We rent robot welding cells to fabrication shops and need a six-axis, floor-mounted welding and handling arm for them. The arms move to a new site every few weeks, and new operators run them into their end stops.

1. Volume and cost: 300 arms a year, at a factory cost of about USD 6,000 each without the control cabinet.
2. Payload: 10 kg at any reach, with its centre up to 80 mm ahead of the tool face and 50 mm off the face's axis.
3. Reach: at least 1,400 mm from the base's turning axis to the wrist centre. The base turns through at least 290 degrees in all.
4. Speed: at least 130 deg/s at base, shoulder and elbow, and 220 deg/s at the three wrist axes.
5. Repeatability: 0.1 mm.
6. Mass: at most 170 kg. The arm must hang safely from a shop crane.
7. Floor: our cells have a closed steel plate with four M16 anchors on a 320 mm square, and two 12 mm dowels 240 mm apart, 165 mm ahead of the turning axis.
8. Tool face: ISO 9409-1-50-4-M6.
9. Supply: our separate cabinet takes 220 V, 3 kW, and holds drives for six servo motors.
10. Crashes: running into an end stop at full speed must not scrap a main structural part. Whatever is damaged must be cheap and changed on site.
11. Service: any motor, and any length of wiring, is exchanged with hand tools while the base stays bolted down.
12. Surroundings: weld spatter and grinding dust. Drives and wiring must be covered, and grease must stay in.
13. Maker: a machine shop with a partner foundry. There is no budget for large permanent tools. Assembly is by hand, without fitting parts to each other.

---

**What full stretch asks of each joint**

1. *Reach.* The shoulder lies 170 mm ahead of the base axis, the upper arm is 730 long, and the wrist centre lies 680 ahead of the elbow and 145 above it. Stretched out, that is 170 + 730 + 695 = 1,595 mm.

2. *Shoulder load.* The payload pulls with 10 × 9.81 × 1.63 m = 160 N m. The links beyond the shoulder, estimated at 59 kg with their centre 0.7 m out, add 405. J2 therefore holds about 565 N m. A 2 kW motor gives 6.4 × 121 × 0.8 = 620, which leaves about a tenth in hand.

3. *Elbow and wrist load.* J3 holds 10 × 9.81 × 0.90 m for the payload and an estimated 38 × 9.81 × 0.24 m for the links beyond it, about 178 N m against 205. J5 holds 10 × 9.81 × 0.21 m, plus 1.5 for the wrist itself, which is 22 N m against 25. With the wrist bent square, J4 holds the same 22 of 39, and J6 holds 10 × 9.81 × 0.05 = 5 of 10.

**Where the motors sit**

4. *A motor at every joint.* A parallelogram could move J3's motor and reducer, 10.4 kg, down to the turret. That saves 10.4 × 9.81 × 0.73 = 74 N m at the shoulder, which J2 doesn't need on these estimates. It costs extra rods and bearings, and a pinch point. A balancing spring loses for the same reason.

5. *J1 beside its axis.* A motor in line with J1 would block the way for the cables, which would then swing outside through 330 degrees. The motor stands beside the axis and drives a hollow reducer through 35 and 118 teeth. A fixed tube with a 43 mm bore carries the cables up the middle.

6. *J2 and J3 in line.* Nothing has to pass through these axes, so each motor drives its cycloidal reducer directly. The upper arm bolts to both carriers from one side. A plug in each arm hub, under the conduit holder, gives a key access to the motor's draw screw, so a motor comes off with the arm in place.

7. *J4 by belt.* The wrist cables need the hollow of this reducer, so the motor sits beside it. At the 98 N m peak the belt pulls 98 / (50 × 0.7) / 0.0344 = 81 N, against 120 allowed. Where the belt leaves the housing, a guard closes the open corner of the motor's bracket against spatter and fingers.

**A slim wrist**

8. *J5's motor lies across the forearm, 157 mm behind the wrist.* In line with J5, its 110 mm length would reach 171 mm from the middle. With belt and cover, that side ends at 94. The other side takes the same cover, because the wrist leads there bow out 10 mm past the casting and a flat lid would squeeze them.

9. *J5 has a support on each side.* The reducer's bearing carries one side, and a hollow ring with a thin bearing carries the other. J6's leads pass through the ring.

10. *J6 is a cartridge.* Motor, adapter and strain-wave unit leave the wrist downward after four M4 screws.

**Stops that are spent instead of castings**

11. *J1 has a soft steel pin, 25 mm thick.* The drive's peak puts 1,225 / 0.165 = 7.4 kN on it. Even at its tip, 75 mm above the socket, that is 557 N m, against a plastic limit of 25³/6 × 225 = 586 N m. Yield starts at 25³ × π/32 × 225 = 345, so such a push can leave a slight bend. A run-away bends the pin, and it is replaced.

12. *J2 and J3 have polyurethane buffers.* An overrun at J2 is estimated at 30 kN on castings meant to bear 34. At J3 it is 27 kN against about 40. All four figures are still to be tested.

13. *Anchors.* The J2 overrun overturns the base with about 30 kN × 0.135 m, plus 0.6 for the shoulder's offset, or roughly 5 kN m. That is 5 / 0.32 / 2 = 8 kN on each of two M16 anchors, or 5 / 0.45 = 11 kN on one when the arm points over a corner.

**Links for 300 arms a year**

14. *Sand-cast A356 for the moving links.* Their curved, hollow shapes need only patterns and cores. A die for a 940 mm arm falls outside the tooling budget, and welded plate would need a jig and much labour for each link. In iron with the same walls these links would weigh 7.1 / 2.7 = 2.6 times as much, while J2's spare 55 N m bears only 55 / 9.81 / 0.7 = 8 kg more.

15. *Ductile iron for the base.* It doesn't move, so its weight costs no motor torque.

16. *J1's gears are hobbed from bar bought tempered.* The peak tooth force is only 1,225 / (32.54 × 0.8) / 0.0885 = 532 N, so hardening and grinding the teeth would be wasted money. Their nominal 0.14 mm of play gives 0.14 / 88.5 / 32.54 × 1,595 = 0.08 mm at full reach, or ±0.04.

17. *Pilots centre the links, and dowels only clock them.* On J1, J2, J4 and J5 the dowel enters a slot that points at the axis, with 0.6 mm of float. Nothing is matched by hand.

**Wiring in four lengths**

18. *Base, turret, arm and elbow each have their own harness section.* The sections are plugged together in two boxes, and each is renewed alone. The two base looms make a turn inside the base, which leaves about 950 mm to share J1's twist. A 28 mm conduit runs inside the upper arm, and the wrist looms pass through J4.

**Making**

- Castings: sand cast, milled and painted. The iron is stress relieved and the aluminium treated to T6.
- Gears, tubes, shaft, rings and flanges: turned, then drilled, milled, hobbed or ground where they need it.
- Motor plates, connector plate and flat lids: laser-cut steel. The J4 bracket is sawn from aluminium angle, and its belt guard is milled from solid aluminium.
- Junction boxes: ABS from small two-plate moulds without slides.
- Bought: motors with brakes and absolute encoders, reducers, belts, pulleys, bearings, seals, buffers and connectors.

**Assembly and service**

1. Fit the stop pin, O-rings and cable tube in the base.
2. Screw the J1 reducer into the turret, lower the turret on the base and bolt the carrier from below.
3. Fit the J1 motor, then the J2 reducer, seal and motor.
4. Bolt on the upper arm through its open shoulder.
5. Build the elbow on the bench, with the J4 belt laid in before its reducer and guarded once it is tight, and bolt it to the arm.
6. Build the wrist into the fork, then fit the J5 drive and the J6 cartridge.
7. Bolt on the forearm. Its screws lie in eight flutes, where a long key reaches them.
8. Lay and plug the harness, wrap its open lengths in their sleeves, put on the forearm's near cover, grease the reducers and zero the axes on their notches.

For a move, three M12 eyebolts carry the robot, with J2 45 degrees back and J3 75 down.

**Against the brief**

1. Cost: not costed; quotes for 300 sets a year must be added up before release. Sand castings, unhardened gears, belts and the sawn bracket serve it.
2. Payload: not shown yet for J2, otherwise met for holding, on estimated masses. J2 is the tightest, at 565 of 620 N m. Links 14% heavier than estimated would use that up, so its holding torque is to be measured on the first arm, after the links' masses are added up from the parts. If it falls short, J2 needs a stronger motor.
3. Reach and turn: met, 1,595 mm against 1,400 and 330 degrees against 290.
4. Speed: met. The slowest main axis is J2 at 148 deg/s against 130, and the slowest wrist axis is J4 at 250 against 220. J4 and J6 run their motors at 3,570 and 4,490 rpm, above the rated 3,000 but under the limit of 5,000.
5. Repeatability: to be tested. J1's gear play already uses ±0.04 mm at the nominal centre distance, and ±0.07 if the fits let the centres lie 0.14 wider. If the arm misses 0.1 mm, J1 needs its gear centres held to closer limits, and then fuller teeth.
6. Mass: the first estimate was 130 kg, but adding up the parts gives about 150. Both meet the limit; the first arm is to be weighed, and its hang on the eyebolts tested.
7. Floor: met, with four 18 mm holes on the 320 mm square and two 12 mm dowel holes 240 apart, 165 ahead. The base is open underneath and relies on the closed plate.
8. Tool face: met, with four M6 on a 50 mm circle, a 63 mm rim, a 31.5 mm recess and a 6 mm pin hole.
9. Supply: 220 V is met. The motors' ratings add up to 5.2 kW, so the 3 kW is to be tested on a real welding cycle. If that needs more, the drives must limit acceleration.
10. Crashes: missed on paper at J1's reducer, and at J4 and J5 for want of end stops; the rest is to be tested. The J3 lugs must be inspected after a crash. A J2 overrun also sends its 5 kN m through the bearings of J1's reducer, while catalogues allow this size only about 3.5 for a shock, so it needs a softer J2 stop or a stronger reducer. Still to be worked out is a stop that gives way far enough to stay under about 30 × 3.5 / 5 = 21 kN, or the room for a larger reducer. The model has neither. Nor has it end stops for J4 and J5 yet. A run-away would twist the wrist looms at J4 and drive the wrist into the forearm at J5, so both need a stop that yields first.
11. Service: met in layout for the motors, with the arm propped first, since each motor takes its brake with it. Exchanging the base looms through the openings at the back of the base is to be tested.
12. Covering: met in layout. The J4 belt has its guard, and both side openings of the forearm have covers. The leads from the junction boxes to the J1 to J4 motors, the looms between each box and the lid beside it, and the earth lead from the conduit to its screw in the upper arm's shoulder would run in the open with only their jackets. Each is therefore wrapped over its whole open length in a spatter-proof sleeve of silicone-coated glass cloth, which closes along its side and so goes on and off with the plugs in place. The model draws these cables without their sleeves. The J1 to J4 motors stand wholly or partly in the open and must be ordered dust-tight, which the parts list doesn't say yet. Seals and O-rings hold the grease.
13. Maker: met in layout. Reducer dimensions must be checked against the suppliers' drawings before patterns are cut.

design.py (build123d, millimetres) builds the pieces and their assembly, and ends with product, the parts list, where each made piece names the folder of its shop programs. Its other words: bodies: what moves as one, the first standing still; joins: how the copies of a body hold; joints: a tree, each at 0 in the pose drawn; couples: gears, screws, belts and cables; cables: drawn only; order: each copy with the way it comes from, and how far; show: about six seconds of the product at work; stands: false if it is held, hung or bolted down; mounted: what a wall, door or bench holds; yearly: how many are made in a year; spec: the ratings, loads, sizes and flows of such a product; drives: what moves each axis; tools: tool points with their payload; unit: two parts of one bought reducer or screw. Part 1 of 5:

FILE: design.py
"""Six-axis welding and handling arm, 10 kg. The arm points to -y; the J2 and J3 motors point to +x."""

import math
from bisect import bisect
from collections import namedtuple
from functools import cache
from itertools import accumulate

from build123d import *


Holes = namedtuple("Holes", "plane spots d depth kind", defaults=["drill"])  # kind: drill, flat, ream, slot, tap or tap through
Seat = namedtuple("Seat", "plane d depth lead", defaults=[0.5])  # a bored recess with its lead-in
Groove = namedtuple("Groove", "plane d")  # in a face, for an O-ring of that outside diameter
Mark = namedtuple("Mark", "plane ends depth", defaults=[3])  # a zero notch; at zero a blade gauge enters it and its mate across the joint
Servo = namedtuple("Servo", "name frame length flange pilot pilot_h pcd screw shaft reach key end_screw swivel grams")
Reducer = namedtuple("Reducer", "name ratio od flange pcd count screw body depth out_z out_d out_pcd out_count out_screw out_depth dowel hub hub_z bore grams")
Belt = namedtuple("Belt", "teeth driven driver centres")
Junction = namedtuple("Junction", "size front rear holes power encoder")  # cable entries in its long sides: x, diameter; its three screws; its plug pairs: x, y, turn
Buffer = namedtuple("Buffer", "d h thread stud")

PITCH = {3: 0.5, 4: 0.7, 5: 0.8, 6: 1, 8: 1.25, 10: 1.5, 12: 1.75, 16: 2, 32: 1.5}
PLUGS = {10: (1, 8, 14, 5), 16: (1.5, 12, 21, 8)}  # DIN 908: fine pitch, length, collar, key
PLUG_RING = {10: (10.2, 14, 1), 16: (16.2, 20, 1.5)}  # DIN 7603: bore, outside, thickness
WASHER = {4: (4.3, 9, 0.8), 5: (5.3, 10, 1), 6: (6.4, 12, 1.6), 8: (8.4, 16, 1.6), 10: (10.5, 20, 2)}  # ISO 7089
CLEAR = {3: 3.4, 4: 4.5, 5: 5.5, 6: 6.6, 8: 9, 10: 11}
HEAD = {3: (5.5, 2.5), 4: (7, 3), 5: (8.5, 4), 6: (10, 5), 8: (13, 6), 10: (16, 8)}  # ISO 4762: head diameter, key
DOWEL_L = {3: 10, 4: 12, 6: 16, 8: 20}
DOWEL_FLOAT, DOWEL_PLAY = 0.6, 0.02  # a dowel's slot points at the axis: the pilot centres the link, the dowel only clocks it, and the screws carry the torque
O_RING_CORD, O_RING_GROOVE, SQUEEZED = 2, (2.7, 1.6), 0.8  # all static seals sit at 0.8 of their free height
FIT = 0.04  # comes off a spigot
DRAFT = 1.5
EDGE_BREAK = 0.4  # on the machined edges of the castings that a hand or a cable meets; they are drawn square
MARK_W = 5


def facing(way, at=(0, 0, 0)):
    """The plane through a point that looks along one of the six directions."""
    normal = [(axis == way[1]) * (1 if way[0] == "+" else -1) for axis in "XYZ"]
    return Plane(at, x_dir=(0, 1, 0) if way[1] == "X" else (1, 0, 0), z_dir=normal)


def polar(radius, angle):
    return radius * math.cos(math.radians(angle)), radius * math.sin(math.radians(angle))


def circle_of(pcd, count, start=0):
    return [polar(pcd / 2, start + k * 360 / count) for k in range(count)]


def corners(width, height, u=0, v=0):
    return [(u + i * width / 2, v + j * height / 2) for i, j in ((1, 1), (-1, 1), (-1, -1), (1, -1))]


def flange_spots(unit, start=0):
    return circle_of(unit.pcd, unit.count, start + 180 / unit.count)


def output_spots(unit):
    return circle_of(unit.out_pcd, unit.out_count, 180 / unit.out_count)


def dowel_spot(unit):
    return [(unit.out_pcd / 2, 0)]


def motor_spots(motor, turn=0):
    return circle_of(motor.pcd, 4, 45 + turn)


# Axes
SHOULDER_Y, SHOULDER_Z = -170, 450
UPPER_ARM = 730
ELBOW_RISE = 145
FOREARM = 680
SEAM_Y = -130  # the J4 seam, from J3
FLANGE_Z = -123  # the tool face, from the wrist centre

# Servo motors: face on z = 0, shaft up. 3000 rpm rated and 5000 at most for the 40 and 60 frames, each with brake and absolute encoder.
M1 = Servo("AC servo motor 110 frame, 220 V 1.5 kW 4.8 N m", 110, 236, 12, 95, 5, 130, 8, 19, 55, 6, 6, 0, 7600)
M2 = Servo("AC servo motor 130 frame, 220 V 2 kW 6.4 N m", 130, 206, 14, 110, 5, 145, 8, 22, 57, 6, 6, 0, 9800)
M3 = Servo("AC servo motor 110 frame, 220 V 1 kW 3.2 N m", 110, 224, 12, 95, 5, 130, 8, 19, 55, 6, 6, 22, 6600)
M4 = Servo("AC servo motor 60 frame, 220 V 400 W 1.27 N m", 60, 136, 7, 50, 3, 70, 4, 14, 30, 5, 5, 0, 1750)
M5 = Servo("AC servo motor 60 frame, 220 V 200 W 0.64 N m", 60, 110, 7, 50, 3, 70, 4, 11, 25, 4, 4, 0, 1300)
M6 = Servo("AC servo motor 40 frame, 220 V 100 W 0.32 N m", 40, 112, 5, 30, 2.5, 46, 3, 8, 25, 3, 3, 0, 650)
SOCKET_RISE, SOCKET_GAP, SOCKET_BACK, SOCKET_THREAD = 16, 30, 36, 18  # the two angled sockets of the large motors
POWER_PLUG, ENCODER_PLUG = (26, 78), (22, 58)
FLAT_PLUG, FLAT_SOCKET, FLAT_PLUG_SEAT = (22, 11, 12), (16, 7, 4), 9  # the two side-entry plugs of the J4 motor

# Reducers: the flange's lower face on z = 0, output up, input down
# J1 to J3 have the flange, spigot and bolt circle of the cycloidal sizes 50C, 80E and 25N
# J4 is the hollow size 32 (tilting moment 580 N m), ordered with a 4 mm register and a pin hole in its output; J5 is a size 20 without input bearings, J6 a slim-flanged size 14
R1 = Reducer("cycloidal reducer, hollow, 32.54 to 1, 490 N m", 32.54, 222, 20, 208, 8, 8, 182, 22, 46, 160, 130, 8, 10, 19, 8, 92, -30, 56, 14600)
R2 = Reducer("cycloidal reducer, 121 to 1, 784 N m", 121, 222, 22, 204, 12, 8, 190, 30, 36, 160, 114, 8, 10, 19, 8, 35, -106.5, 0, 13100)
R3 = Reducer("cycloidal reducer, 81 to 1, 245 N m", 81, 133, 20, 123, 16, 5, 113, 28, 34, 94, 74, 8, 8, 15, 6, 30, -49.5, 0, 3800)
R4 = Reducer("strain wave reducer, hollow size 32 with output register and pin hole, 50 to 1, 76 N m", 50, 147, 11, 132, 12, 5, 115, 32.5, 25, 97, 72, 12, 5, 7.5, 4, 54, -39.5, 36, 4360)
R5 = Reducer("strain wave reducer, hat unit 20, 50 to 1, 25 N m", 50, 90, 7, 82, 12, 3, 72, 9, 19.5, 60, 40, 8, 4, 8, 4, 38, -9, 14, 810)
R6 = Reducer("strain wave reducer, high-torque cup unit 14, 80 to 1, 10 N m", 80, 68, 17, 61, 12, 3, 46, 5, 23, 48, 23, 6, 4, 8, 3, 16, -15.5, 0, 500)
R4_SHAFT, R4_SHAFT_L, R4_GAP, R4_REGISTER = 44, 65.5, 0.45, 4  # its hollow shaft stands 1 above the output face
R4_RACE_Z, R4_CAM = 11, (80, -22, -8)  # the height of its crossed rollers; its wave generator's diameter and faces
SEAL_CONE = (1.4, 3)  # the lead-in of a shaft that enters a lip seal: radial, axial
RING_PINS = 40
HUB_PCD = {R1: 74, R4: 45, R5: 25}  # threads in the input hubs
HUB_SCREW = {R1: (6, 6, 7.5), R4: (4, 6, 4.5), R5: (3, 4, 6.5)}  # size, count, depth

# Belts, 3GT, 6 wide, 120 N of working pull: J4 asks 81 N at its peak and J5 73. Only the motor pulleys have flanges, so a belt slides on the driven one
BELT_PITCH, BELT_W, PULLEY_W = 3, 6, 10
PULLEY_MIDDLE, PULLEY_WEB = 1.5, 4  # from the face of the reducer's hub
B4 = Belt(140, 72, 42, 123.7)
B5 = Belt(145, 46, 34, 157.4)

# Base, about the J1 axis; the floor plate closes its open underside
FOOT, FOOT_T, FOOT_CORNER = 370, 22, 30
BASE_H, BASE_R, BASE_TOP_R, BASE_WALL, BASE_DECK = 234, 162, 132, 8, 24
BOX_W, BOX_H, BOX_Y, BOX_SPREAD = 200, 150, 275, 4
BOX_WINDOW, BATTERY_WINDOW, BATTERY_Y = (164, 110), (132, 58), 232
BOX_WINDOW_CORNER, BATTERY_WINDOW_CORNER = 10, 8
BASE_RIB = [(FOOT_T - 1, 396, 14), (130, 300, 9)]  # height, length across the base, width
STOP_R, STOP_BOSS = 165, (48, 66)  # the J1 stop pin holds the drive's peak; a run-away at full speed and reach bends it 25 degrees, and it is renewed
STOP_PIN_D, STOP_PIN_L, STOP_SLEEVE, STOP_SCREW_L = 25, 120, (24, 35, 70), 10  # the sleeve is stretched over the pin
STOP_SOCKET = Holes(facing("+Z", (0, STOP_R, 200)), [(0, 0)], STOP_PIN_D, 45, "ream")
STOP_SCREW_TAP = Holes(facing("+X", STOP_SOCKET.plane.offset(-22).origin + (STOP_BOSS[0] / 2, 0, 0)), [(0, 0)], 6, 12, "tap through")
BASE_TOP = facing("+Z", (0, 0, BASE_H))
BASE_UNDER_DECK = facing("-Z", (0, 0, BASE_H - BASE_DECK))
BASE_BACK = facing("+Y", (0, BOX_Y, BOX_H / 2))
BATTERY_LAND = facing("+Z", (0, BATTERY_Y, BOX_H + 3))
J1_PILOT = Seat(BASE_TOP, R1.out_d, 4)
TUBE_SEAT = Seat(BASE_TOP.offset(-J1_PILOT.depth), 76, 4)
J1_BOLTS = Holes(BASE_TOP.offset(-J1_PILOT.depth), output_spots(R1), CLEAR[R1.out_screw], BASE_DECK - J1_PILOT.depth)
J1_DOWEL = Holes(J1_BOLTS.plane, dowel_spot(R1), R1.dowel, 11, "slot")
J1_GROOVE, TUBE_GROOVE = Groove(J1_BOLTS.plane, 94), Groove(TUBE_SEAT.plane.offset(-TUBE_SEAT.depth), 68)
DRAIN_X, DRAIN_PAD, DRAIN_SPOT = -144, (40, 28), (-R1.out_pcd / 2, 0)  # old J1 grease leaves through the carrier and the deck, to a plug on the side
DRAIN_FACE = facing("-X", (DRAIN_X, 0, BASE_H - 15))
DRAIN_TAP, DRAIN_SINK = Holes(DRAIN_FACE, [(0, 0)], 10, 12, "tap through"), Holes(DRAIN_FACE.offset(4), [(0, 0)], 18, 4, "flat")
DRAIN_WAY = Holes(DRAIN_FACE, [(0, 0)], 9, DRAIN_SPOT[0] - DRAIN_X + 4.5)
DRAIN_WELL = Holes(J1_BOLTS.plane, [DRAIN_SPOT], 8, J1_BOLTS.plane.origin.Z - DRAIN_FACE.origin.Z)
DRAIN_GROOVE = Groove(Plane(J1_BOLTS.plane.from_local_coords(DRAIN_SPOT)), 17)
BASE_MARK = Mark(BASE_TOP, [(DRAIN_X - 8, 0), (-112, 0)])
ANCHORS = Holes(facing("-Z"), corners(320, 320), 18, FOOT_T)  # for M16 anchors
FLOOR_DOWELS = Holes(facing("-Z"), [(-120, 165), (120, 165)], 12, 14, "ream")
LEVELLING_TAPS = Holes(facing("-Z"), corners(330, 250), 8, FOOT_T, "tap through")
FOOT_MOUTHS = [Seat(facing("+Z", (*spot, FOOT_T)), holes.d, FOOT_T, EDGE_BREAK) for holes in (ANCHORS, LEVELLING_TAPS) for spot in holes.spots]  # countersinks
PLATE_TAPS = Holes(BASE_BACK, corners(180, 124) + [(0, 62), (0, -62)], 5, 10, "tap")
LID_TAPS = Holes(BATTERY_LAND, corners(148, 60), 4, 9, "tap")

# Connector plate, battery lid and board
PLATE_SIZE, PLATE_T = (194, 138), 4
HAN_X, HAN_L, HAN_W, HAN_H = (-38, 22), (113, 93), 43, 29  # bulkhead housings: size 16B for power and 10B for the encoders, so neither takes the other's plug
HAN_CUT, HAN_HOLES = [(35, length) for length in (86, 72)], [corners(32, length - 10) for length in HAN_L]
HAN_TAPS = Holes(Plane.XY.offset(PLATE_T), [(x + u, v) for x, holes in zip(HAN_X, HAN_HOLES) for u, v in holes], 4, PLATE_T, "tap through")
EARTH_TAP = Holes(Plane.XY.offset(PLATE_T), [(70, 42)], 6, PLATE_T, "tap through")
EARTH_LUG, TOOTHED_WASHER, EARTH_NUT_T, LUG_REACH = (6.5, 11, 0.8), (6.4, 11, 0.7), 5.2, 17  # DIN 46234 and DIN 6798 A
LOOMS, LOOM_Y = [(16, -9), (12, 9)], -8  # diameter and x of the power and the encoder loom in the J1 tube
CLIP_W, CLIP_T, CLIP_LINER, CLIP_LEGS, CLIP_POST = 12, 0.8, 1.5, 1.8, (34, 16)  # a P-clip holds each loom behind its socket
CLIP_SCREW = {16: 16, 12: 14}  # from the loom's axis
CLIP_TAPS = Holes(facing("+Z", (0, 218, 64)), [(x + CLIP_SCREW[d], 0) for x, (d, _) in zip(HAN_X, LOOMS)], 5, 11, "tap")
LID_SIZE, LID_T = (164, 78), 3
BATTERY_PAD = (LID_SIZE[0] + 4, LID_SIZE[1] + 4, 10)  # length, width, corner
BOARD_SIZE, BOARD_T, BOARD_X, STANDOFF_L = (60, 46), 1.6, -33, 10
STANDOFF_AF, STANDOFF_THREADS = 5.5, [Holes(facing(way, (0, 0, z)), [(0, 0)], 3, STANDOFF_L / 2) for way, z in (("-Z", 0), ("+Z", STANDOFF_L))]
BOARD_HOLES, BOARD_HOLE_D = corners(52, 38), 3.2
STANDOFF_SPOTS = [(BOARD_X + u, v) for u, v in BOARD_HOLES]
PACK_SIZE, PACK_X = (56, 32, 17), 33
PACK_TAPS = Holes(Plane.XY.offset(LID_T), [(PACK_X, 21), (PACK_X, -21)], 3, LID_T, "tap through")

# J1 gears and cable tube
MODULE, GEAR_TEETH, PINION_TEETH, BACKLASH = 1.5, 118, 35, 0.07  # off each gear: the centres may close by 0.19, and spigots and datum stray by 0.14 at most
GEAR_W, GEAR_BORE = 16, 56
GEAR_RECESS, GEAR_DISH = Seat(facing("-Z"), R1.hub, 3), Seat(Plane.XY.offset(GEAR_W), 156, 4)
GEAR_BOLTS = Holes(GEAR_DISH.plane.offset(-GEAR_DISH.depth), circle_of(HUB_PCD[R1], HUB_SCREW[R1][1]), CLEAR[6], GEAR_W - GEAR_DISH.depth - GEAR_RECESS.depth)
PINION_L, PINION_W, PINION_HUB, PINION_GRIP = 77, 20, 38, 52
PINION_BORE, PINION_RELIEF = Seat(facing("-Z"), M1.shaft, PINION_GRIP), Seat(Plane.XY.offset(PINION_L), 27, PINION_L - PINION_GRIP)
WASHER_D, WASHER_T = 25, 4
J1_TUBE_D, J1_TUBE_BORE, J1_TUBE_L, J1_TUBE_COLLAR = 50, 43, 121, (TUBE_SEAT.d - 0.1, TUBE_SEAT.depth - 0.1)

# Turret, about the J1 axis on the reducer's seat
TURRET_Z = BASE_H - J1_PILOT.depth + R1.out_z
TURRET_R, SKIRT_H, SKIRT_R, DECK_Z, DECK_T = 128, 38, 115, 68, 17
GEAR_ROOM_R, GEAR_ROOM_Z, PINION_ROOM_R, PINION_ROOM_Z = 99, 26, 38, 22
M1_ANGLE, M1_Z = 15, 108
M1_AT = polar(MODULE * (GEAR_TEETH + PINION_TEETH) / 2, M1_ANGLE)
PEDESTAL_R, M1_PAD, M1_PAD_CORNER, GREASE_BOSS_D = 55, M1.frame + 8, 16, 24
DRUM = facing("+X", (0, SHOULDER_Y, SHOULDER_Z - TURRET_Z))
DRUM_X, DRUM_WALL, SADDLE_WALL = -18, 7, 12
DRUM_LINE = [(112, DRUM_X), (118, 40), (123, 110), (125, 180), (125, 255)]  # radius, x
DRUM_MOUTH = (199, 18, 139)  # x on the axis, slant, the way that it rises
M2_X, M2_WALL, M2_PAD, M2_TURN = 95, 16, 186, 145
SADDLE = [(-6, -10, 80, -112, -40, 3), (30, -12, 116, -170, -30, 3), (80, -10, 140, -222, -40, 3.5), (130, -8, 150, -256, -70, 3.5), (170, -6, 150, -262, -90, 3.5)]  # z, x from, x to, y from, y to, fullness
TURRET_UNDER, TURRET_DECK = facing("-Z"), facing("+Z", (0, 0, DECK_Z + 4))
M1_FACE = facing("+Z", (*M1_AT, M1_Z)).rotated((0, 0, M1_ANGLE))
J2_FACE = facing("-X", DRUM.offset(DRUM_X).origin)
M2_FACE = DRUM.offset(M2_X).rotated((M2_TURN, 0, 0))
R1_TURN = M1_ANGLE
R1_SEAT = Seat(TURRET_UNDER, R1.body, GEAR_ROOM_Z + 2, 1)
R1_TAPS = Holes(TURRET_UNDER, flange_spots(R1, -R1_TURN), R1.screw, 17, "tap")
J1_SEAL = Seat(TURRET_DECK, 72, 8)
J1_DATUM = Seat(TURRET_UNDER.offset(DECK_T - DECK_Z), J1_SEAL.d - 6, DECK_T)  # bored with the reducer's seat; the motor's pilot is measured from it
SEAL_BOSS_D, SEAL_BOSS_EARS, LOOM_LID_T, GROMMET_T = 84, (106, 26), 3, 3
LOOM_TAPS = Holes(TURRET_DECK, [(45, 0), (-45, 0)], 4, 9, "tap")
M1_PILOT = Seat(M1_FACE, M1.pilot, M1.pilot_h + 1)
M1_TAPS = Holes(M1_FACE, motor_spots(M1), M1.screw, 16, "tap")
R2_SEAT = Seat(J2_FACE, R2.body, R2.depth + 2, 1)
R2_TAPS = Holes(J2_FACE, flange_spots(R2), R2.screw, 16, "tap")
M2_PILOT = Seat(M2_FACE, M2.pilot, M2.pilot_h + 1)
J2_SEAL = Seat(M2_FACE.offset(-M2_PILOT.depth), 52, 8)
J2_DATUM = Seat(J2_FACE.offset(DRUM_X + M2_WALL - M2_X), J2_SEAL.d - 6, M2_WALL)  # bored with the reducer's seat; the motor's pilot is centred on it
M2_TAPS = Holes(M2_FACE, motor_spots(M2), M2.screw, 14, "tap")
M1_GROOVE, M2_GROOVE = Groove(M1_FACE, 106), Groove(M2_FACE, 124)  # under the motors' flanges
J1_PORT = Holes(TURRET_DECK, [(-62, 50)], 10, DECK_T + 4, "tap through")  # grease in
J2_PORTS = Holes(M2_FACE, [(-84, 0), (0, -84)], 10, M2_WALL, "tap through")
LIFT_BOSS_D = 32  # three M12 eyebolts lift the robot, folded to J2 45 back and J3 75 down
DRUM_LIFT = Holes(facing("+Z", DRUM.offset(66).origin + (0, 0, 123)), [(0, 0)], 12, 22, "tap")
DECK_LIFTS = Holes(facing("+Z", (0, 0, DECK_Z + 22)), [(-92, 14), (54, 108)], DRUM_LIFT.d, DRUM_LIFT.depth, "tap")
STOP_LUG, STOP_LUG_Z = [(34, -118), (18, -144), (18, -178)], (-36, 8)  # half of the J1 stop lug, met at 167 degrees
J2_BUFFER, J3_BUFFER = Buffer(40, 40, 8, 12), Buffer(25, 15, 6, 8)
J2_STOP_TAP = Holes(facing("+Z", (-45, -36, 112)), [(0, 0)], J2_BUFFER.thread, 14, "tap")  # on a post, for the buffer that the arm's rear lug meets at 72 degrees
J2_POST_R, J2_POST_FOOT = (21, 27), (38, 8)  # radius at top and deck; radius and fillet of its foot
J2_BLOCK = DRUM.rotated((124, 0, 0))  # its y points at the face of the buffer that the arm's front lug meets at 97 degrees
J2_BLOCK_SECTION = [(116, -62), (164, -62, 8), (164, DRUM_X + 4, 20), (112, 60), (100, 60), (100, DRUM_X + 1), (116, DRUM_X + 1, 3)]  # radius, x, rounding
J2_BLOCK_SIDE = [(66, 60), (66, 106), (34, 118), (-8, 168), (-32, 168), (-68, 72), (-44, 50)]  # from the buffer's seat, and outward
J2_BLOCK_TAP = Holes(Plane(J2_BLOCK.from_local_coords((-J2_BUFFER.h, 137, -42)), z_dir=J2_BLOCK.x_dir), [(0, 0)], J2_STOP_TAP.d, J2_STOP_TAP.depth, "tap")
TURRET_LUG = facing("+Z", DRUM.offset(DRUM_X + 9).origin + (0, 0, 120))
TURRET_MARKS = [Mark(TURRET_UNDER.offset(SKIRT_H), [(-TURRET_R - 4, 0), (4 - SKIRT_R, 0)]), Mark(TURRET_LUG, [(-12, 0), (12, 0)])]  # J1, J2

# Junction boxes: the sections of the harness are plugged together in them. Tray and lid close on a grommet round every cable, and on the conduit's fitting in their -x end
JUNCTION_H, JUNCTION_WALL, JUNCTION_CORNER = 23, 3, 16
SHUT_OFF_DRAFT = 3  # of the outside, on which the core shuts in each cable entry
BOX_SCREW, BOX_POST_D, BOX_PAD_W = (3.5, 32), 7.5, 14
BOX_SLEEVE, BOX_WASHER, SLEEVE_BOSS = (5.3, 10, 5), (5.3, 15, 1.2), (15, 4.9)  # the screws of a tray bear on steel sleeves, which stand 0.1 over their bosses
LINK_SCREW, LINK_BOSS = (2.9, 16), (7, 6.5)
POWER_LINK, ENCODER_LINK, PLUG_SEAT = (44, 22, 27), (36, 14, 22), 10  # mated pairs; either half passes the J1 tube beside a loom
GROMMET_NECK, GROMMET_COLLAR, GROMMET_SQUEEZE = 4, (7, 2.5), 0.8  # over the cable's diameter; the lid presses a grommet on its cable's jacket
FITTING_THREAD, FITTING_BORE, FITTING_BODY, FITTING_SOCKET, FITTING_AF, LOCK_NUT_T = (32, 12), 25, (37, 34), 24, 36, 5
TURRET_JUNCTION = Junction((150, 96), ((16, LOOMS[0][0]), (40, LOOMS[1][0])), ((42, 9), (24, 7), (-12, 10), (6, 7)),  # the looms; the leads of J1 and J2
                           ((-8, -33), (44, -33), (18, 33)), ((-24, -10, 0), (22, 0, 90)), ((-24, 16, 0), (50, 0, 90)))  # a pair of each kind for the arm, and one for J1 and J2
ELBOW_JUNCTION = Junction((116, 76), ((24, 7), (-6, 6), (9, 6)), ((9, 9), (25, 7), (-7, 5), (-20, 5)),  # the wrist looms; the leads of J3 and J4
                          ((-24, -25), (-24, 25), (26, 0)), ((-4, 9, 0),), ((-4, -13, 0),))
TURRET_BOX = facing("+Z", (-55, 132, DECK_Z + 10))  # clear of the eyebolts, and of the arm with its rear buffer squeezed
TURRET_BOX_TAPS = Holes(TURRET_BOX, TURRET_JUNCTION.holes, 5, 11, "tap")

# Upper arm, about the J2 axis: z, x from, x to, half width, fullness of the outer and the inner side
ARM_ROWS = [(-119, -168, -58, 119, 2.6, 4), (0, -168, -58, 119, 2.6, 4), (90, -173, -65, 108, 2.8, 4), (180, -181, -78, 90, 2.9, 3.6), (280, -188, -91, 78, 3, 3.4), (370, -188, -99, 69, 3, 3.2),
            (460, -182, -98, 64, 3, 3.2), (550, -168, -90, 65, 3, 3.2), (620, -158, -75, 75, 3, 3.4), (680, -152, -60, 87, 2.8, 4), (730, -144, -53, 93, 2.6, 4), (823, -122, -53, 93, 2.6, 4)]
ARM_WALL, ARM_WEB = 7, 18
SHOULDER_X, SHOULDER_R, SHOULDER_OPEN = -50, 114, 168
ARM_TOP_X, ARM_TOP_R, ARM_TOP_OPEN = -46, 89, 104
ARM_LUG = (46, 128, 17, -24)  # y, z, radius, tip x
BUFFER_BOSS = (-49, 610, J3_BUFFER.d / 2, 35)  # x, z, radius, half length
BUFFER_RIB, BUFFER_RIB_X = (20, 34), -49  # between that boss and the hub
ARM_BAR, ARM_BAR_TAPS = (76, 14), Holes(facing("-X", (-181, 0, 128)), [(-28, 0), (0, 0), (28, 0)], 6, 6, "tap")  # a raised bar for the clamps of a dress pack
SHOULDER_FACE, ARM_TOP_FACE = facing("+X", (SHOULDER_X, 0, 0)), facing("+X", (ARM_TOP_X, 0, UPPER_ARM))
J2_PILOT, J3_PILOT = Seat(SHOULDER_FACE, R2.out_d, 4), Seat(ARM_TOP_FACE, R3.out_d, 4)
J2_BOLTS = Holes(SHOULDER_FACE.offset(-J2_PILOT.depth), output_spots(R2), CLEAR[R2.out_screw], ARM_WEB)
J3_BOLTS = Holes(ARM_TOP_FACE.offset(-J3_PILOT.depth), output_spots(R3), CLEAR[R3.out_screw], ARM_WEB)
J2_DOWEL = Holes(J2_BOLTS.plane, dowel_spot(R2), R2.dowel, 11, "slot")
J3_DOWEL = Holes(J3_BOLTS.plane, dowel_spot(R3), R3.dowel, 9, "ream")
SHOULDER_BACK = facing("-X", J2_BOLTS.plane.offset(-ARM_WEB).origin)
ARM_TOP_BACK = facing("-X", J3_BOLTS.plane.offset(-ARM_WEB).origin)
ARM_GROOVES = [Groove(bolts.plane, 50) for bolts in (J2_BOLTS, J3_BOLTS)]
CENTRE_SINKS = [Holes(back, [(0, 0)], 24, 5, "flat") for back in (SHOULDER_BACK, ARM_TOP_BACK)]
CENTRE_PORTS = [Holes(sink.plane.offset(-sink.depth), [(0, 0)], 16, ARM_WEB - sink.depth, "tap through") for sink in CENTRE_SINKS]  # a key passes here to free the motor
HOLDER_TAPS = [Holes(back, [(-28, 0), (28, 0)], 6, 10, "tap") for back in (SHOULDER_BACK, ARM_TOP_BACK)]
BOND_TAP = Holes(SHOULDER_BACK, [(0, -32)], 6, 11, "tap")  # earths the one link that carries no motor
BUFFER_TAPS = [Holes(facing(way, (BUFFER_BOSS[0], side * BUFFER_BOSS[3], BUFFER_BOSS[1])), [(0, 0)], 6, 12, "tap") for way, side in (("-Y", -1), ("+Y", 1))]
CONDUIT_ROOT, CONDUIT_RIB = 25.5, 1.4  # the ribs of holders and fittings lock in a groove of the conduit, which is drawn plain
CONDUIT_D, HOLDER_FOOT, SHOULDER_HOLDER, ELBOW_HOLDER = 28, 8, (82, 45), (82, -45)  # the holders: height and tilt of the eye
ARM_MARKS = [Mark(facing("+X", (ARM_LUG[3] - 6, 0, ARM_LUG[1] - 4)), [(0, -10), (0, 10)]), Mark(ARM_TOP_FACE, [(ARM_TOP_R + 4, 0), (ARM_TOP_R - 12, 0)])]  # J2, J3

# Elbow housing, about the J3 axis
BARREL, CONE = facing("+X"), facing("+Y", (0, 0, ELBOW_RISE))
BARREL_X, ELBOW_WALL = -38, 6
BARREL_LINE = [(92, BARREL_X), (96, 10), (100, 70), (101, 160)]  # radius, x
BARREL_MOUTH = (104, 20, 100)
CONE_LINE = [(81, SEAM_Y), (80, -95), (77, -30), (73, 30), (68, 76)]  # radius, y
NECK = [(25, -30, 92, -86, 80, 3), (65, -33, 94, -94, 76, 3), (100, -48, 80, -106, 68, 3), (125, -62, 76, -112, 62, 3), (150, -62, 66, -114, 56, 3)]
TOP_PAD = (60, -56, 48, 84)  # width, y from, y to, height above J4
TOP_PAD_H, TOP_PAD_CORNER = 29, 5
TOP_FACE = facing("+Z", (0, (TOP_PAD[1] + TOP_PAD[2]) / 2, ELBOW_RISE + TOP_PAD[3]))
USER_TAPS = Holes(TOP_FACE, corners(40, 70), 6, 11, "tap")  # for a wire feeder, valves or the holder of a torch cable
ARM_SWEEP_R = 95  # the housing is relieved for the upper arm's hub
ELBOW_LUG = (-55, -14, 128, 23, 57)  # x from, x to, reach, z from, z to; it meets its buffer 77 degrees down
REAR_LUG_Z, REAR_LUG_X = (44, 70), 4  # met 87 degrees up
LUG_FILLET = 12
BADGE_AT, BADGE_SIZE, BADGE_T = (30, -102, 22), (80, 40), 2
M3_X, M3_WALL, M3_PAD, M3_TURN = 40, 16, 152, 158
J3_FACE = facing("-X", (ARM_TOP_X - J3_PILOT.depth + R3.out_z, 0, 0))
M3_FACE = BARREL.offset(M3_X).rotated((M3_TURN, 0, 0))
ELBOW_FRONT, ELBOW_BACK = facing("-Y", (0, SEAM_Y, ELBOW_RISE)), CONE.offset(CONE_LINE[-1][1])
R3_RECESS = Seat(facing("-X", (BARREL_X, 0, 0)), 150, J3_FACE.origin.X - BARREL_X)
R3_SEAT = Seat(J3_FACE, R3.body, R3.depth + 2, 1)
R3_TAPS = Holes(J3_FACE, flange_spots(R3), R3.screw, 12, "tap")
M3_PILOT = Seat(M3_FACE, M3.pilot, M3.pilot_h + 1)
J3_SEAL = Seat(M3_FACE.offset(-M3_PILOT.depth), 47, 8)
J3_DATUM = Seat(facing("-X", (M3_X - M3_WALL, 0, 0)), J3_SEAL.d - 6, M3_WALL)  # as on J2
M3_TAPS = Holes(M3_FACE, motor_spots(M3), M3.screw, 15, "tap")
M3_GROOVE = Groove(M3_FACE, M1_GROOVE.d)
J3_PORTS = Holes(M3_FACE, [(0, 66), (0, -66)], 10, M3_WALL, "tap through")
R4_RECESS = Seat(ELBOW_FRONT, R4.od + 2, 19)
J4_FACE = ELBOW_FRONT.offset(-R4_RECESS.depth)
R4_SEAT = Seat(J4_FACE, R4.body, 18)
R4_TAPS = Holes(J4_FACE, flange_spots(R4), R4.screw, 10.5, "tap")
BELT4_Y = J4_FACE.origin.Y - R4.hub_z + PULLEY_MIDDLE
PORT_X, PORT_SIZE, BELT_SLOT = 82, (46, 92), (20, 60)
PORT_PAD, PORT_CORNER, BELT_SLOT_CORNER = (PORT_SIZE[0] + 4, PORT_SIZE[1] + 4), 10, 5
PORT = facing("+X", (PORT_X, BELT4_Y + 8, ELBOW_RISE))
PORT_TAPS = Holes(PORT, corners(18, 76, -6), 4, 9, "tap")
ELBOW_OPEN, ELBOW_LID_D, ELBOW_LID_T, GLAND_BORE = 84, 116, 4, 17  # the gland is split, and the wrist plugs pass its hole in the lid
ELBOW_LID_TAPS = Holes(ELBOW_BACK, circle_of(102, 4, 45), 4, 8, "tap")
ELBOW_BOX = facing("+Y", (84, 126, 57))
ELBOW_BOX_TAPS = TURRET_BOX_TAPS._replace(plane=ELBOW_BOX, spots=ELBOW_JUNCTION.holes)
BADGE_FACE = facing("-Y", BADGE_AT)
J4_MARK = [(-CONE_LINE[0][0] - 4, 0), (1.5 - CONE_LINE[0][0], 0)]
ELBOW_MARKS = [Mark(R3_RECESS.plane, [(BARREL_LINE[0][0] + 4, 0), (R3_RECESS.d / 2 - 4, 0)]), Mark(ELBOW_FRONT, J4_MARK)]  # J3, J4

# J4 bracket, motor plate, adapter and cable tube
BRACKET_T, BRACKET_L, BRACKET_FOOT, BRACKET_CORNER = 10, 80, 45, 16  # an 80 x 45 x 10 angle
BRACKET_Y = BELT4_Y + 20  # its bright front face
BRACKET_SECTION = [(0, BRACKET_T), (0, BRACKET_T - BRACKET_FOOT), (BRACKET_T, BRACKET_T - BRACKET_FOOT), (BRACKET_T, 0), (BRACKET_L, 0), (BRACKET_L, BRACKET_T)]
BRACKET_WINDOW, FOOT_WINDOW, WINDOW_CORNER = (62, 60), (16, 56), 4.5
BRACKET_TAPS = Holes(facing("+Y", (B4.centres - PORT_X, BRACKET_T, 0)), corners(37, 74), 4, BRACKET_T, "tap through")
BRACKET_BOLTS = Holes(facing("+X", (BRACKET_T, PORT.origin.Y - BRACKET_Y, 0)), PORT_TAPS.spots, CLEAR[4], BRACKET_T)
GUARD_TAPS = Holes(facing("-Y", (B4.centres - PORT_X, 0, 0)), [(0, 38), (0, -38)], 4, BRACKET_T, "tap through")
GUARD_ROOM, GUARD_WALL, GUARD_CORNER, GUARD_GAP, GUARD_EARS = (31.5, 30, 32), 3, 5, 0.5, (12, 88)  # the room's half length, half width and depth, about the motor pulley
MOTOR_PLATE_T, PLATE4_SIZE, SLOT_L = 5, (70, 85), 4
MOTOR_PLATE_TAPS = Holes(Plane.XY.offset(MOTOR_PLATE_T), motor_spots(M4), M4.screw, MOTOR_PLATE_T, "tap through")
ADAPTER_D, ADAPTER_PLAY, ADAPTER_T, ROOT_PCD = 132, 0.1, 18, 116  # its rim lies H8/f7 in the forearm
ADAPTER_PILOT = Seat(facing("-Z"), R4.out_d, R4_REGISTER - 1, 0.3)
SHAFT_RELIEF = Seat(ADAPTER_PILOT.plane.offset(-ADAPTER_PILOT.depth), R4_SHAFT + 3, 2)  # clears the reducer's hollow shaft
ADAPTER_TAPS = Holes(Plane.XY.offset(ADAPTER_T), circle_of(ROOT_PCD, 8), 6, ADAPTER_T, "tap through")
ADAPTER_BOLTS = Holes(Plane.XY.offset(ADAPTER_T), output_spots(R4), CLEAR[R4.out_screw], ADAPTER_T)
ADAPTER_SINK = Holes(Plane.XY.offset(ADAPTER_T), output_spots(R4), 10, 6, "flat")
J4_DOWEL = Holes(SHAFT_RELIEF.plane, dowel_spot(R4), R4.dowel, 7, "slot")  # blind, so its floor keeps the pin in
ADAPTER_DOWEL = Holes(ADAPTER_TAPS.plane, [polar(ROOT_PCD / 2, 22.5)], 6, DOWEL_L[6] / 2, "ream")
J4_TUBE_D, J4_TUBE_BORE, J4_TUBE_L, J4_TUBE_COLLAR = 34, 29, 100, (52, 3)
COLLAR_SEAT = Seat(ADAPTER_TAPS.plane, J4_TUBE_COLLAR[0] + 1, J4_TUBE_COLLAR[1])
TUBE_BORE = Seat(COLLAR_SEAT.plane.offset(-COLLAR_SEAT.depth), J4_TUBE_D + 0.2, ADAPTER_T)
TUBE_TAPS = Holes(TUBE_BORE.plane, circle_of(43, 3), 3, 6, "tap")
COLLAR_BOLTS = Holes(facing("-Z"), TUBE_TAPS.spots, CLEAR[3], J4_TUBE_COLLAR[1])

# Forearm, about the wrist centre: y, half width, half height, fullness; its full shoulders carry the lands round the side openings
ROOT_Y = FOREARM + SEAM_Y - 1
FOREARM_ROWS = [(-57, 80, 57, 4.8), (0, 80, 57, 4.8), (65, 83, 63, 4), (130, 82, 61, 3.7), (195, 77, 54, 3.4), (255, 70, 48, 2.8), (300, 61, 46, 2.5),
                (340, 52, 46, 2.1), (380, 53, 53, 2), (428, 63, 63, 2), (478, 73, 73, 2), (525, 79.5, 79.5, 2), (ROOT_Y + 8, 81, 81, 2)]
FOREARM_ROOM = [(107, 56, 52, 4), (140, 56, 52, 3.6), (195, 56, 46, 3.2), (255, 55, 40, 2.9), (300, 52, 38, 2.5), (345, 43, 38, 2.1), (400, 39, 39, 2), (480, 38, 38, 2), (ROOT_Y + 60, 38, 38, 2)]
LAND_X, CHEEK_X, FLOOR_X, FORK_Y = 64, 45, 54, 101
OVAL = (47, 15, 268, 600)  # nose radius, tail radius, between their centres, flank radius
OVAL_BOSS_R, COVER_SPOTS = 5.5, [(22, 48), (108, 46), (282, 0), (108, -46), (22, -48)]
COVER_WAYS = [90, 90, 0, -90, -90]
FLUTES, FLUTE_R, FLUTE_W, FLUTE_Y = 8, 46, (17, 24), (352, ROOT_Y - 45)
MOTOR_WINDOW, LEDGE_X, LEDGE_Y = (66, 63), 46, (196, 290)
ROOT_FACE = facing("+Y", (0, ROOT_Y, 0))
ROOT_PILOT = Seat(ROOT_FACE, ADAPTER_D, ROOT_Y - FOREARM - J4_FACE.origin.Y + R4.out_z - ADAPTER_PILOT.depth + ADAPTER_T)
ROOT_BOLTS = Holes(ROOT_FACE.offset(-ROOT_PILOT.depth), circle_of(ROOT_PCD, FLUTES), CLEAR[6], ROOT_Y - ROOT_PILOT.depth - FLUTE_Y[1])
ROOT_DOWEL = Holes(ROOT_BOLTS.plane, [(u, -v) for u, v in ADAPTER_DOWEL.spots], ADAPTER_DOWEL.d, ADAPTER_DOWEL.depth + 1, "ream")
NEAR_FLOOR, FAR_FLOOR = facing("+X", (FLOOR_X, 0, 0)), facing("-X", (-FLOOR_X, 0, 0))
CHEEK_T = FLOOR_X - CHEEK_X
RING_SEAT, R5_SEAT = Seat(NEAR_FLOOR, 55, CHEEK_T), Seat(FAR_FLOOR, R5.body, CHEEK_T)
RING_TAPS = Holes(NEAR_FLOOR, circle_of(70, 6, 30), 4, CHEEK_T, "tap through")
R5_TAPS = Holes(FAR_FLOOR, flange_spots(R5), R5.screw, CHEEK_T, "tap through")
COVER_TAPS = [Holes(floor.offset(LAND_X - FLOOR_X), COVER_SPOTS, 4, 8, "tap") for floor in (NEAR_FLOOR, FAR_FLOOR)]
TIE_TAP = Holes(NEAR_FLOOR, [(81, -13)], 4, CHEEK_T, "tap through")  # for a tie on the J6 leads
FOREARM_MARKS = [Mark(ROOT_FACE, J4_MARK), Mark(COVER_TAPS[1].plane, [(-62, 0), (-55, 0)], LAND_X - CHEEK_X + 0.5)]  # J4; J5, with the wrist straight
WEB_T = 7
PLATE5_TAPS = Holes(FAR_FLOOR, [(117, 22), (117, -22), (199, -12), (199, 12)], 4, WEB_T, "tap through")
PLATE5_SLOTS = [(u - B5.centres, v) for u, v in PLATE5_TAPS.spots]
JACK_Y, JACK_SIZE, JACK_RISE, JACK_L = 88, (10, 24, 10), 3.5, 30
JACK_TAPS = Holes(FAR_FLOOR, [(JACK_Y, 8), (JACK_Y, -8)], 3, CHEEK_T, "tap through")
JACK_BOLTS = Holes(Plane.XY.offset(JACK_SIZE[2]), [(0, v) for _, v in JACK_TAPS.spots], CLEAR[3], JACK_SIZE[2])
JACK_THREAD = Holes(facing("-X", (-JACK_SIZE[0] / 2, 0, JACK_RISE)), [(0, 0)], 4, JACK_SIZE[0], "tap through")
POWER_DISCONNECT, ENCODER_DISCONNECT = (40, 14, PLUG_SEAT), (34, 11, 18)  # the power of J5 with that of J6 on top of it, then the encoders of J6 and of J5
DISCONNECT_TAPS = Holes(facing("+X", (LEDGE_X, 0, 0)), [(220, 16), (246, 0), (220, -16)], 3, WEB_T, "tap through")
PLATE5_OUTLINE = [(-49, 30), (30, 30), (50, 18)]  # half of it, about the motor
COVER_RIM, COVER_H, COVER_WALL, COVER_SEAT, GASKET_T = 4.5, 29, 4, 9, 1
COVER_SLOPE, COVER_NOTCH, COVER_ROUND, COVER_EAR_W = 0.14, 8, 15, 2 * OVAL_BOSS_R + 3
COVER_BOLTS = Holes(Plane.XY.offset(COVER_SEAT), COVER_SPOTS, CLEAR[4], COVER_SEAT)
RING_D, RING_T, RING_BORE, JOURNAL_D, RING_SHOULDER, RING_L = 86, 8, 42, 49.99, 9.5, 27  # the bearing floats on the journal, and the lip runs near its middle
JOURNAL_CONE = (0.7, 1.5)  # radial, axial
RING_BOLTS = Holes(Plane.XY.offset(RING_T), RING_TAPS.spots, CLEAR[4], RING_T)
RING_SINKS = Holes(RING_BOLTS.plane, RING_TAPS.spots, 8, 4.5, "flat")
RING_JACKS = Holes(RING_BOLTS.plane, circle_of(70, 2), 4, RING_T, "tap through")  # screws in these push the ring out

# J5 input: a shaft carries wave generator and pulley on two sealed bearings, one in a cap on the reducer and one in the wrist housing
INPUT_BEARING, TAIL_BEARING, PULLEY_COLLAR = (35, 44, 5), (10, 19, 5), 2
SHAFT_HEAD = INPUT_BEARING[2] + PULLEY_COLLAR + PULLEY_W / 2 - PULLEY_MIDDLE
SHAFT_NECK, SHAFT_TAIL = R5.out_z - R5.hub_z - 1, 7
SHAFT_PRESS = 0.01  # a j6 seat leaves the thin 6707 its running clearance; its ring lies between the hub and the pulley's collar
SHAFT_BOLTS = Holes(Plane.XY.offset(SHAFT_HEAD), circle_of(HUB_PCD[R5], HUB_SCREW[R5][1]), CLEAR[3], SHAFT_HEAD)
CAP_D, CAP_H, CAP_FLANGE, CAP_EYE = 75.6, 15.3, 4, 41.5
CAP_PILOT = Seat(facing("-Z"), R5.body, R5.depth + 0.1)
CAP_SEAT = Seat(CAP_PILOT.plane.offset(-CAP_PILOT.depth), INPUT_BEARING[1], INPUT_BEARING[2], 0.3)
CAP_GROOVE = Groove(CAP_SEAT.plane, 60)
CAP_BOLTS = Holes(CAP_PILOT.plane, flange_spots(R5), CLEAR[R5.screw], CAP_FLANGE)

# Wrist housing, about the wrist centre, flange down
WRIST_X, WRIST_Y, WRIST_BOTTOM, WRIST_TOP, WRIST_ROUND, WRIST_WALL = 42, 46, -77, 86, 12, 5
WRIST_ROOF, WRIST_BAND = (28, 61), 1  # half width of the top and height of the crease; the foot stands proud in front and behind
WRIST_BOSS_R, WRIST_BOSS_X, WRIST_PAD = 39, 43.5, (-24, 20, -52)  # the pad: y from, y to, top
WRIST_UNDER = facing("-Z", (0, 0, WRIST_BOTTOM))
J5_PILOT = Seat(facing("-X", (-WRIST_BOSS_X, 0, 0)), R5.out_d, 2)
J5_BOLTS = Holes(J5_PILOT.plane.offset(-J5_PILOT.depth), output_spots(R5), CLEAR[R5.out_screw], 9)
J5_DOWEL = Holes(J5_BOLTS.plane, dowel_spot(R5), R5.dowel, 7, "slot")  # blind, so its floor keeps the pin in
TAIL_SEAT, J5_GROOVE = Seat(J5_BOLTS.plane, TAIL_BEARING[1] - 0.01, TAIL_BEARING[2]), Groove(J5_BOLTS.plane, 30)
J5_DATUM = Seat(J5_BOLTS.plane, 16, J5_BOLTS.depth)  # bored with the pilot; the bearing's seat is centred on it
WRIST_MARK = Mark(J5_PILOT.plane, [(0, 4 - WRIST_BOTTOM), (0, 3 - WRIST_PAD[2])], 2.5)  # J5 and J6
BEARING, BALL_D, WRIST_SEAL = (50, 65, 7), 3.75, (50, 68, 8)
J5_SEAL = Seat(facing("+X", (WRIST_BOSS_X, 0, 0)), *WRIST_SEAL[1:])
BEARING_SEAT = Seat(J5_SEAL.plane.offset(-J5_SEAL.depth), BEARING[1] - 0.03, BEARING[2] + 0.5)
WRIST_EYE = 60
J6_PLATE, J6_PLATE_CORNER, J6_PLATE_T, J6_PLATE_GAP = 76, 22, 8, 0.5  # let into the underside
J6_SEAT = Seat(WRIST_UNDER.offset(-J6_PLATE_T), 54, 10)
J6_TAPS = Holes(J6_SEAT.plane, corners(66, 38), 4, J6_SEAT.depth, "tap through")
J6_ADAPTER_T, J6_ADAPTER_H, J6_SHAFT_HOLE = 3, 20, 20
R6_TAPS = Holes(facing("-Z"), flange_spots(R6), R6.screw, J6_ADAPTER_T + J6_PLATE_T, "tap through")
R6_PILOT = Seat(facing("-Z"), R6.body, 7)
J6_SEAL = Seat(R6_PILOT.plane.offset(-R6_PILOT.depth), 30, 7)  # its lip runs on the reducer's hub, which covers the motor's key
R6_GROOVE = Groove(R6_PILOT.plane, 55)

M6_PILOT = Seat(Plane.XY.offset(J6_ADAPTER_H), M6.pilot, 4)
J6_ADAPTER_BOLTS = Holes(R6_TAPS.plane.offset(-J6_ADAPTER_T), J6_TAPS.spots, CLEAR[4], J6_PLATE_T)
M6_TAPS = Holes(Plane.XY.offset(J6_ADAPTER_H), motor_spots(M6), M6.screw, 6, "tap")
DIRECT = {R2: (M2, M2_X - DRUM_X, 10), R3: (M3, M3_X - J3_FACE.origin.X, 10), R6: (M6, J6_ADAPTER_H, 4)}  # motor, its face behind the seat, web under the draw screw

# Tool flange: ISO 9409-1-50-4-M6, face on z = 0
TOOL_D, TOOL_T, TOOL_RIM = 67, 22, (63, 6)
TOOL_RECESS, TOOL_PILOT = Seat(Plane.XY, 31.5, 11), Seat(facing("-Z", (0, 0, -TOOL_T)), R6.out_d, 2)
TOOL_TAPS = Holes(Plane.XY, circle_of(50, 4, 45), 6, 10, "tap")
TOOL_PIN = Holes(Plane.XY, [(0, 25)], 6, 8, "ream")
TOOL_BOLTS = Holes(Plane.XY.offset(-TOOL_RECESS.depth), output_spots(R6), CLEAR[R6.out_screw], TOOL_T - TOOL_PILOT.depth - TOOL_RECESS.depth)
TOOL_DOWEL = Holes(TOOL_PILOT.plane.offset(-TOOL_PILOT.depth), dowel_spot(R6), R6.dowel, 5.5, "ream")
TOOL_GROOVE = Groove(TOOL_DOWEL.plane, 15)  # round the hole in the reducer's output
TOOL_MARK = Mark(TOOL_PILOT.plane, [(-TOOL_D / 2 - 4, 0), (-TOOL_D / 2, 0)], 6)  # J6


# Features. Each works on the part that is being built.

def turn(plane, outline, mode=Mode.ADD):
    """Revolves (radius, height) points about the plane's normal; a third number rounds that corner."""
    with BuildSketch(Plane(plane.origin, x_dir=plane.x_dir, z_dir=-plane.y_dir)) as half:
        Polygon(*[p[:2] for p in outline], align=None)
        for r, z, radius in [p for p in outline if len(p) == 3]:
            fillet(half.vertices().sort_by_distance((r, z, 0))[0], radius)
    revolve(half.sketch, Axis(plane.origin, plane.z_dir), mode=mode)


def flare(plane, line, inset=0, mode=Mode.ADD):
    """A round body whose side is a smooth curve through (radius, height) points."""
    points = [(r - inset, z) for r, z in line]
    with BuildSketch(Plane(plane.origin, x_dir=plane.x_dir, z_dir=-plane.y_dir)) as half:
        with BuildLine():
            Spline(*points)
            Polyline(points[-1], (0, points[-1][1]), (0, points[0][1]), points[0])
        make_face()
    revolve(half.sketch, Axis(plane.origin, plane.z_dir), mode=mode)


def rod(plane, d, low, high, spots=((0, 0),), mode=Mode.ADD):
    """Cylinders between two heights over the plane."""
    with Locations(plane.offset((low + high) / 2)):
        with Locations(*spots):
            Cylinder(d / 2, abs(high - low), mode=mode)


def pad(plane, size, corner, low, high, at=(0, 0), taper=0, mode=Mode.ADD):
    """A block with round corners between two heights over the plane."""
    with BuildSketch(plane.offset(low)) as outline:
        with Locations(at):
            RectangleRounded(*size, corner)
    extrude(outline.sketch, high - low, taper=taper, mode=mode)


def bore(*seats):
    for plane, d, depth, lead in seats:
        turn(plane, [(0, 0), (d / 2 + lead, 0), (d / 2, -lead), (d / 2, -depth), (0, -depth)], Mode.SUBTRACT)


def face_groove(*grooves):
    width, depth = O_RING_GROOVE
    for plane, d in grooves:
        turn(plane, [(d / 2 - width, 0), (d / 2, 0), (d / 2, -depth), (d / 2 - width, -depth)], Mode.SUBTRACT)


def notch(*marks):
    for plane, ends, depth in marks:
        with BuildSketch(plane.offset(-depth)) as slot:
            SlotCenterPoint((Vector(ends[0]) + Vector(ends[1])) / 2, ends[1], MARK_W)
        extrude(slot.sketch, depth + 2, mode=Mode.SUBTRACT)


def tap_drill(holes):
    """Diameter and depth of the hole under a thread."""
    pitch = PLUGS[holes.d][0] if holes.d in PLUGS and holes.kind == "tap through" else PITCH[holes.d]
    return holes.d - pitch, holes.depth + 2 * pitch


def dowel_slot(holes):
    with BuildSketch(holes.plane) as slot:
        with Locations(*holes.spots):
            SlotCenterToCenter(DOWEL_FLOAT, holes.d + DOWEL_PLAY)
    extrude(slot.sketch, -holes.depth, mode=Mode.SUBTRACT)


def drill(*patterns):
    for holes in patterns:
        if holes.kind == "slot":
            dowel_slot(holes)
        else:
            rod(holes.plane, holes.d, -holes.depth, 0, holes.spots, Mode.SUBTRACT)
        if holes.kind == "tap":
            core, depth = tap_drill(holes)
            rod(holes.plane, core, -depth, 0, holes.spots, Mode.SUBTRACT)


def clearance(taps, plane, depth):
    """The holes through which the screws for these threads pass."""
    return Holes(plane, taps.spots, CLEAR[taps.d], depth)


def mouth(plane, x, slant, way):
    """The slanted plane that ends a drum."""
    lean = polar(math.sin(math.radians(slant)), way)
    return Plane(plane.offset(x).origin, z_dir=plane.z_dir * math.cos(math.radians(slant)) - plane.x_dir * lean[0] - plane.y_dir * lean[1])


# Lofted bodies

def section(x, y0, y1, z0, z1, n0, n1, slope):
    """A superellipse across X, of fullness n0 toward y0 and n1 toward y1, whose halves lean in from its middle by the draft."""
    y, mid, half, edges = (y0 + y1) / 2, (z0 + z1) / 2, (y1 - y0) / 2, []
    for high in (z1 - mid, z0 - mid):
        lean = min(slope * abs(high), 0.6 * half)
        turns = [k * math.pi / 400 for k in range(401)]
        power = [2 / (n1 if k < 200 else n0) for k in range(401)]
        rise = [abs(math.sin(t)) ** power[k] if 0 < k < 400 else 0 for k, t in enumerate(turns)]
        fine = [Vector(x, y + (half - lean * r) * math.copysign(abs(math.cos(t)) ** p, math.cos(t)), mid + high * r) for t, r, p in zip(turns, rise, power)]
        run = [0, *accumulate((b - a).length for a, b in zip(fine, fine[1:]))]
        spots = [(bisect(run, s := run[-1] * k / 12) - 1, s) for k in range(1, 12)]
        points = [fine[0], *(fine[i] + (fine[i + 1] - fine[i]) * ((s - run[i]) / (run[i + 1] - run[i])) for i, s in spots), fine[-1]]
        ways = [Vector(0, -lean, way * high).normalized() * (run[-1] / 12) for way in (1, -1)]
        edges.append(Edge.make_spline(points, ways, parameters=list(range(13)), scale=False))
    return Wire(edges)


def hub_end(row, inner, depth):
    """Rows that close a link as a round hub about Y; its sides run from the last row to the inner one."""
    x, _, _, z0, z1, n0, n1 = row
    out = []
    for f in (0.1, 0.2, 0.3, 0.4, 0.5, 0.6, 0.7, 0.8, 0.87, 0.93, 0.97, 0.99):
        along = 1 - math.sqrt(1 - f * f)
        y0, y1 = [a + (b - a) * along for a, b in zip(row[1:3], inner[1:3])]
        y, (f0, f1) = (y0 + y1) / 2, [(1 - (1 - f * f) ** (n / 2)) ** (1 / n) for n in (n0, n1)]
        out.append((x + depth * along, y + (y0 - y) * f0, y + (y1 - y) * f1, z0 * f, z1 * f, n0, n1))
    return out


def even(rows):
    """Rows at even steps, on curves that pass through the given ones and never overshoot them."""
    steps = [math.hypot(b[0] - a[0], max(abs(v - u) for u, v in zip(a[1:5], b[1:5]))) for a, b in zip(rows, rows[1:])]
    rates = [[(v - u) / h for u, v in zip(a, b)] for a, b, h in zip(rows, rows[1:], steps)]
    slopes = [rates[0], *([2 * p * q / (p + q) if p * q > 0 else 0 for p, q in zip(a, b)] for a, b in zip(rates, rates[1:])), rates[-1]]
    out, count = [], min(max(round(sum(steps) / 18), 10), 50)
    for i in range(count):
        s, k = i * sum(steps) / (count - 1), 0
        while k < len(steps) - 1 and s > steps[k]:
            s, k = s - steps[k], k + 1
        t, h = s / steps[k], steps[k]
        out.append([(1 + 2 * t) * (1 - t) ** 2 * a + t * (1 - t) ** 2 * h * p + t * t * (3 - 2 * t) * b + t * t * (t - 1) * h * q for a, b, p, q in zip(rows[k], rows[k + 1], slopes[k], slopes[k + 1])])
    return out


def flow(plane, rows, wall=0, start=0, end=0, draft=DRAFT):
    """A smooth solid along the plane's X through rows (x, y0, y1, z0, z1, n), closed by hubs of radius start and end; with a wall, the room inside it."""
    rows = [(x, y0 + wall, y1 - wall, z0 + wall, z1 - wall, n[0], n[-1]) for x, y0, y1, z0, z1, *n in rows]
    if start:
        rows = hub_end((rows[0][0] + wall, *rows[0][1:]), rows[1], start - wall) + rows[1:]
    if end:
        rows = rows[:-1] + hub_end((rows[-1][0] - wall, *rows[-1][1:]), rows[-2], wall - end)[::-1]
    return Solid.make_loft([plane * section(*row, math.tan(math.radians(draft))) for row in even(rows)])


UPWARD = Plane((0, 0, 0), x_dir=(0, 0, 1), z_dir=(0, 1, 0))  # rows rise along z; across is x, then y
REARWARD = Plane((0, 0, 0), x_dir=(0, 1, 0), z_dir=(0, 0, 1))


def ears(plane, width):
    """Tongues that reach from outside the oval in to the cover's screws."""
    with BuildSketch(plane) as tongues:
        for spot, way in zip(COVER_SPOTS, COVER_WAYS):
            SlotCenterPoint(Vector(spot) + Vector(polar(8, way)), spot, width)
    return tongues.sketch


def oval(plane, grow=0, bosses=False):
    """The outline of the forearm's side openings: nose, two flanks and tail, all tangent."""
    nose, tail, between, flank = OVAL
    u = ((flank - nose) ** 2 - (flank - tail) ** 2 + between**2) / (2 * between)
    centre = Vector(u, -math.sqrt((flank - nose) ** 2 - u * u))
    a, b = [centre + (p - centre).normalized() * (flank + grow) for p in (Vector(0, 0), Vector(between, 0))]
    with BuildSketch(plane) as outline:
        with BuildLine():
            ThreePointArc((a.X, -a.Y), (-nose - grow, 0), a)
            ThreePointArc((b.X, -b.Y), (between + tail + grow, 0), b)
            for side in (1, -1):
                ThreePointArc((a.X, side * a.Y), (u, side * (centre.Y + flank + grow)), (b.X, side * b.Y))
        make_face()
        if bosses:
            add(ears(Plane.XY, 2 * OVAL_BOSS_R), mode=Mode.SUBTRACT)
            with Locations((COVER_SPOTS[2][0] + 10 - OVAL_BOSS_R, 0)):
                Rectangle(20, 2 * tail + 20, mode=Mode.SUBTRACT)
    return outline.sketch


# Castings: aluminium treated to T6, iron stress relieved. A skin is the outside and a room is the cored inside; stock stands on the faces that are machined.

def cable_box_outline(stock=0):
    with BuildSketch() as outline:
        Polygon((BOX_W / 2 + BOX_SPREAD, stock), (BOX_W / 2, -BOX_H), (-BOX_W / 2, -BOX_H), (-BOX_W / 2 - BOX_SPREAD, stock), align=None)
        fillet(vertices().group_by(Axis.Y)[0], 10)
    return outline.sketch


def base_skin(stock=0):
    with BuildPart() as skin:
        turn(Plane.XY, [(0, 0), (BASE_R + 12, 0), (BASE_R + 12, FOOT_T), (BASE_R - 1, FOOT_T, 8), (BASE_R - 6, BOX_H), (BASE_TOP_R + 6, BASE_H - 6, 16), (BASE_TOP_R - 14, BASE_H - 4), (BASE_TOP_R - 16, BASE_H + stock), (0, BASE_H + stock)])
        pad(Plane.XY, (FOOT, FOOT), FOOT_CORNER, -stock, FOOT_T, taper=DRAFT)
        with BuildSketch(facing("+Y")):
            add(cable_box_outline(stock))
        extrude(amount=BOX_Y + stock)
        pad(BATTERY_LAND, BATTERY_PAD[:2], BATTERY_PAD[2], -4, stock, taper=DRAFT)
        for angle in (45, 135):  # ribs toward the anchors
            for z, length, width in BASE_RIB:
                with BuildSketch(Plane.XY.offset(z)):
                    Rectangle(length, width, rotation=angle)
            loft(ruled=True)
        pad(STOP_SOCKET.plane, STOP_BOSS, 21, BOX_H - 4 - STOP_SOCKET.plane.origin.Z, 0, (0, -11), DRAFT)
        pad(BASE_TOP, DRAIN_PAD, 4, -54, stock, (DRAIN_X - 3.5 + DRAIN_PAD[0] / 2, 0), DRAFT)
    return skin.part


def base_room(stock=0):
    with BuildPart() as room:
        under = BASE_H - BASE_DECK
        turn(Plane.XY, [(0, -stock), (BASE_R - BASE_WALL, -stock), (BASE_R - BASE_WALL - 6, BOX_H - 2), (BASE_TOP_R - 1, under + 10, 10), (R1.out_d / 2 + 14, under + 10), (R1.out_d / 2 + 4, under), (0, under)])
        if stock:
            rod(BASE_UNDER_DECK, R1.out_pcd + 22, 0, stock, mode=Mode.SUBTRACT)
        pad(BASE_BACK, (BOX_W - 2 * BASE_WALL, BOX_H - 2 * BASE_WALL - 6), 12, -BOX_Y + 60, -14, (0, -1))
        pad(BASE_BACK, BOX_WINDOW, BOX_WINDOW_CORNER, -20, stock)
        pad(BATTERY_LAND, BATTERY_WINDOW, BATTERY_WINDOW_CORNER, -20, stock)
        rod(BASE_TOP, J1_TUBE_BORE + 5, -BASE_DECK - 10, stock)
        pad(BASE_UNDER_DECK, (70, 20), 4, -14, 0, (DRAIN_X + 31, 0), mode=Mode.SUBTRACT)  # rib round the drain
        for u, v in CLIP_TAPS.spots:
            pad(CLIP_TAPS.plane, CLIP_POST, 6, 4 - CLIP_TAPS.plane.origin.Z, 0, (u - 7, v), mode=Mode.SUBTRACT)
    return room.part
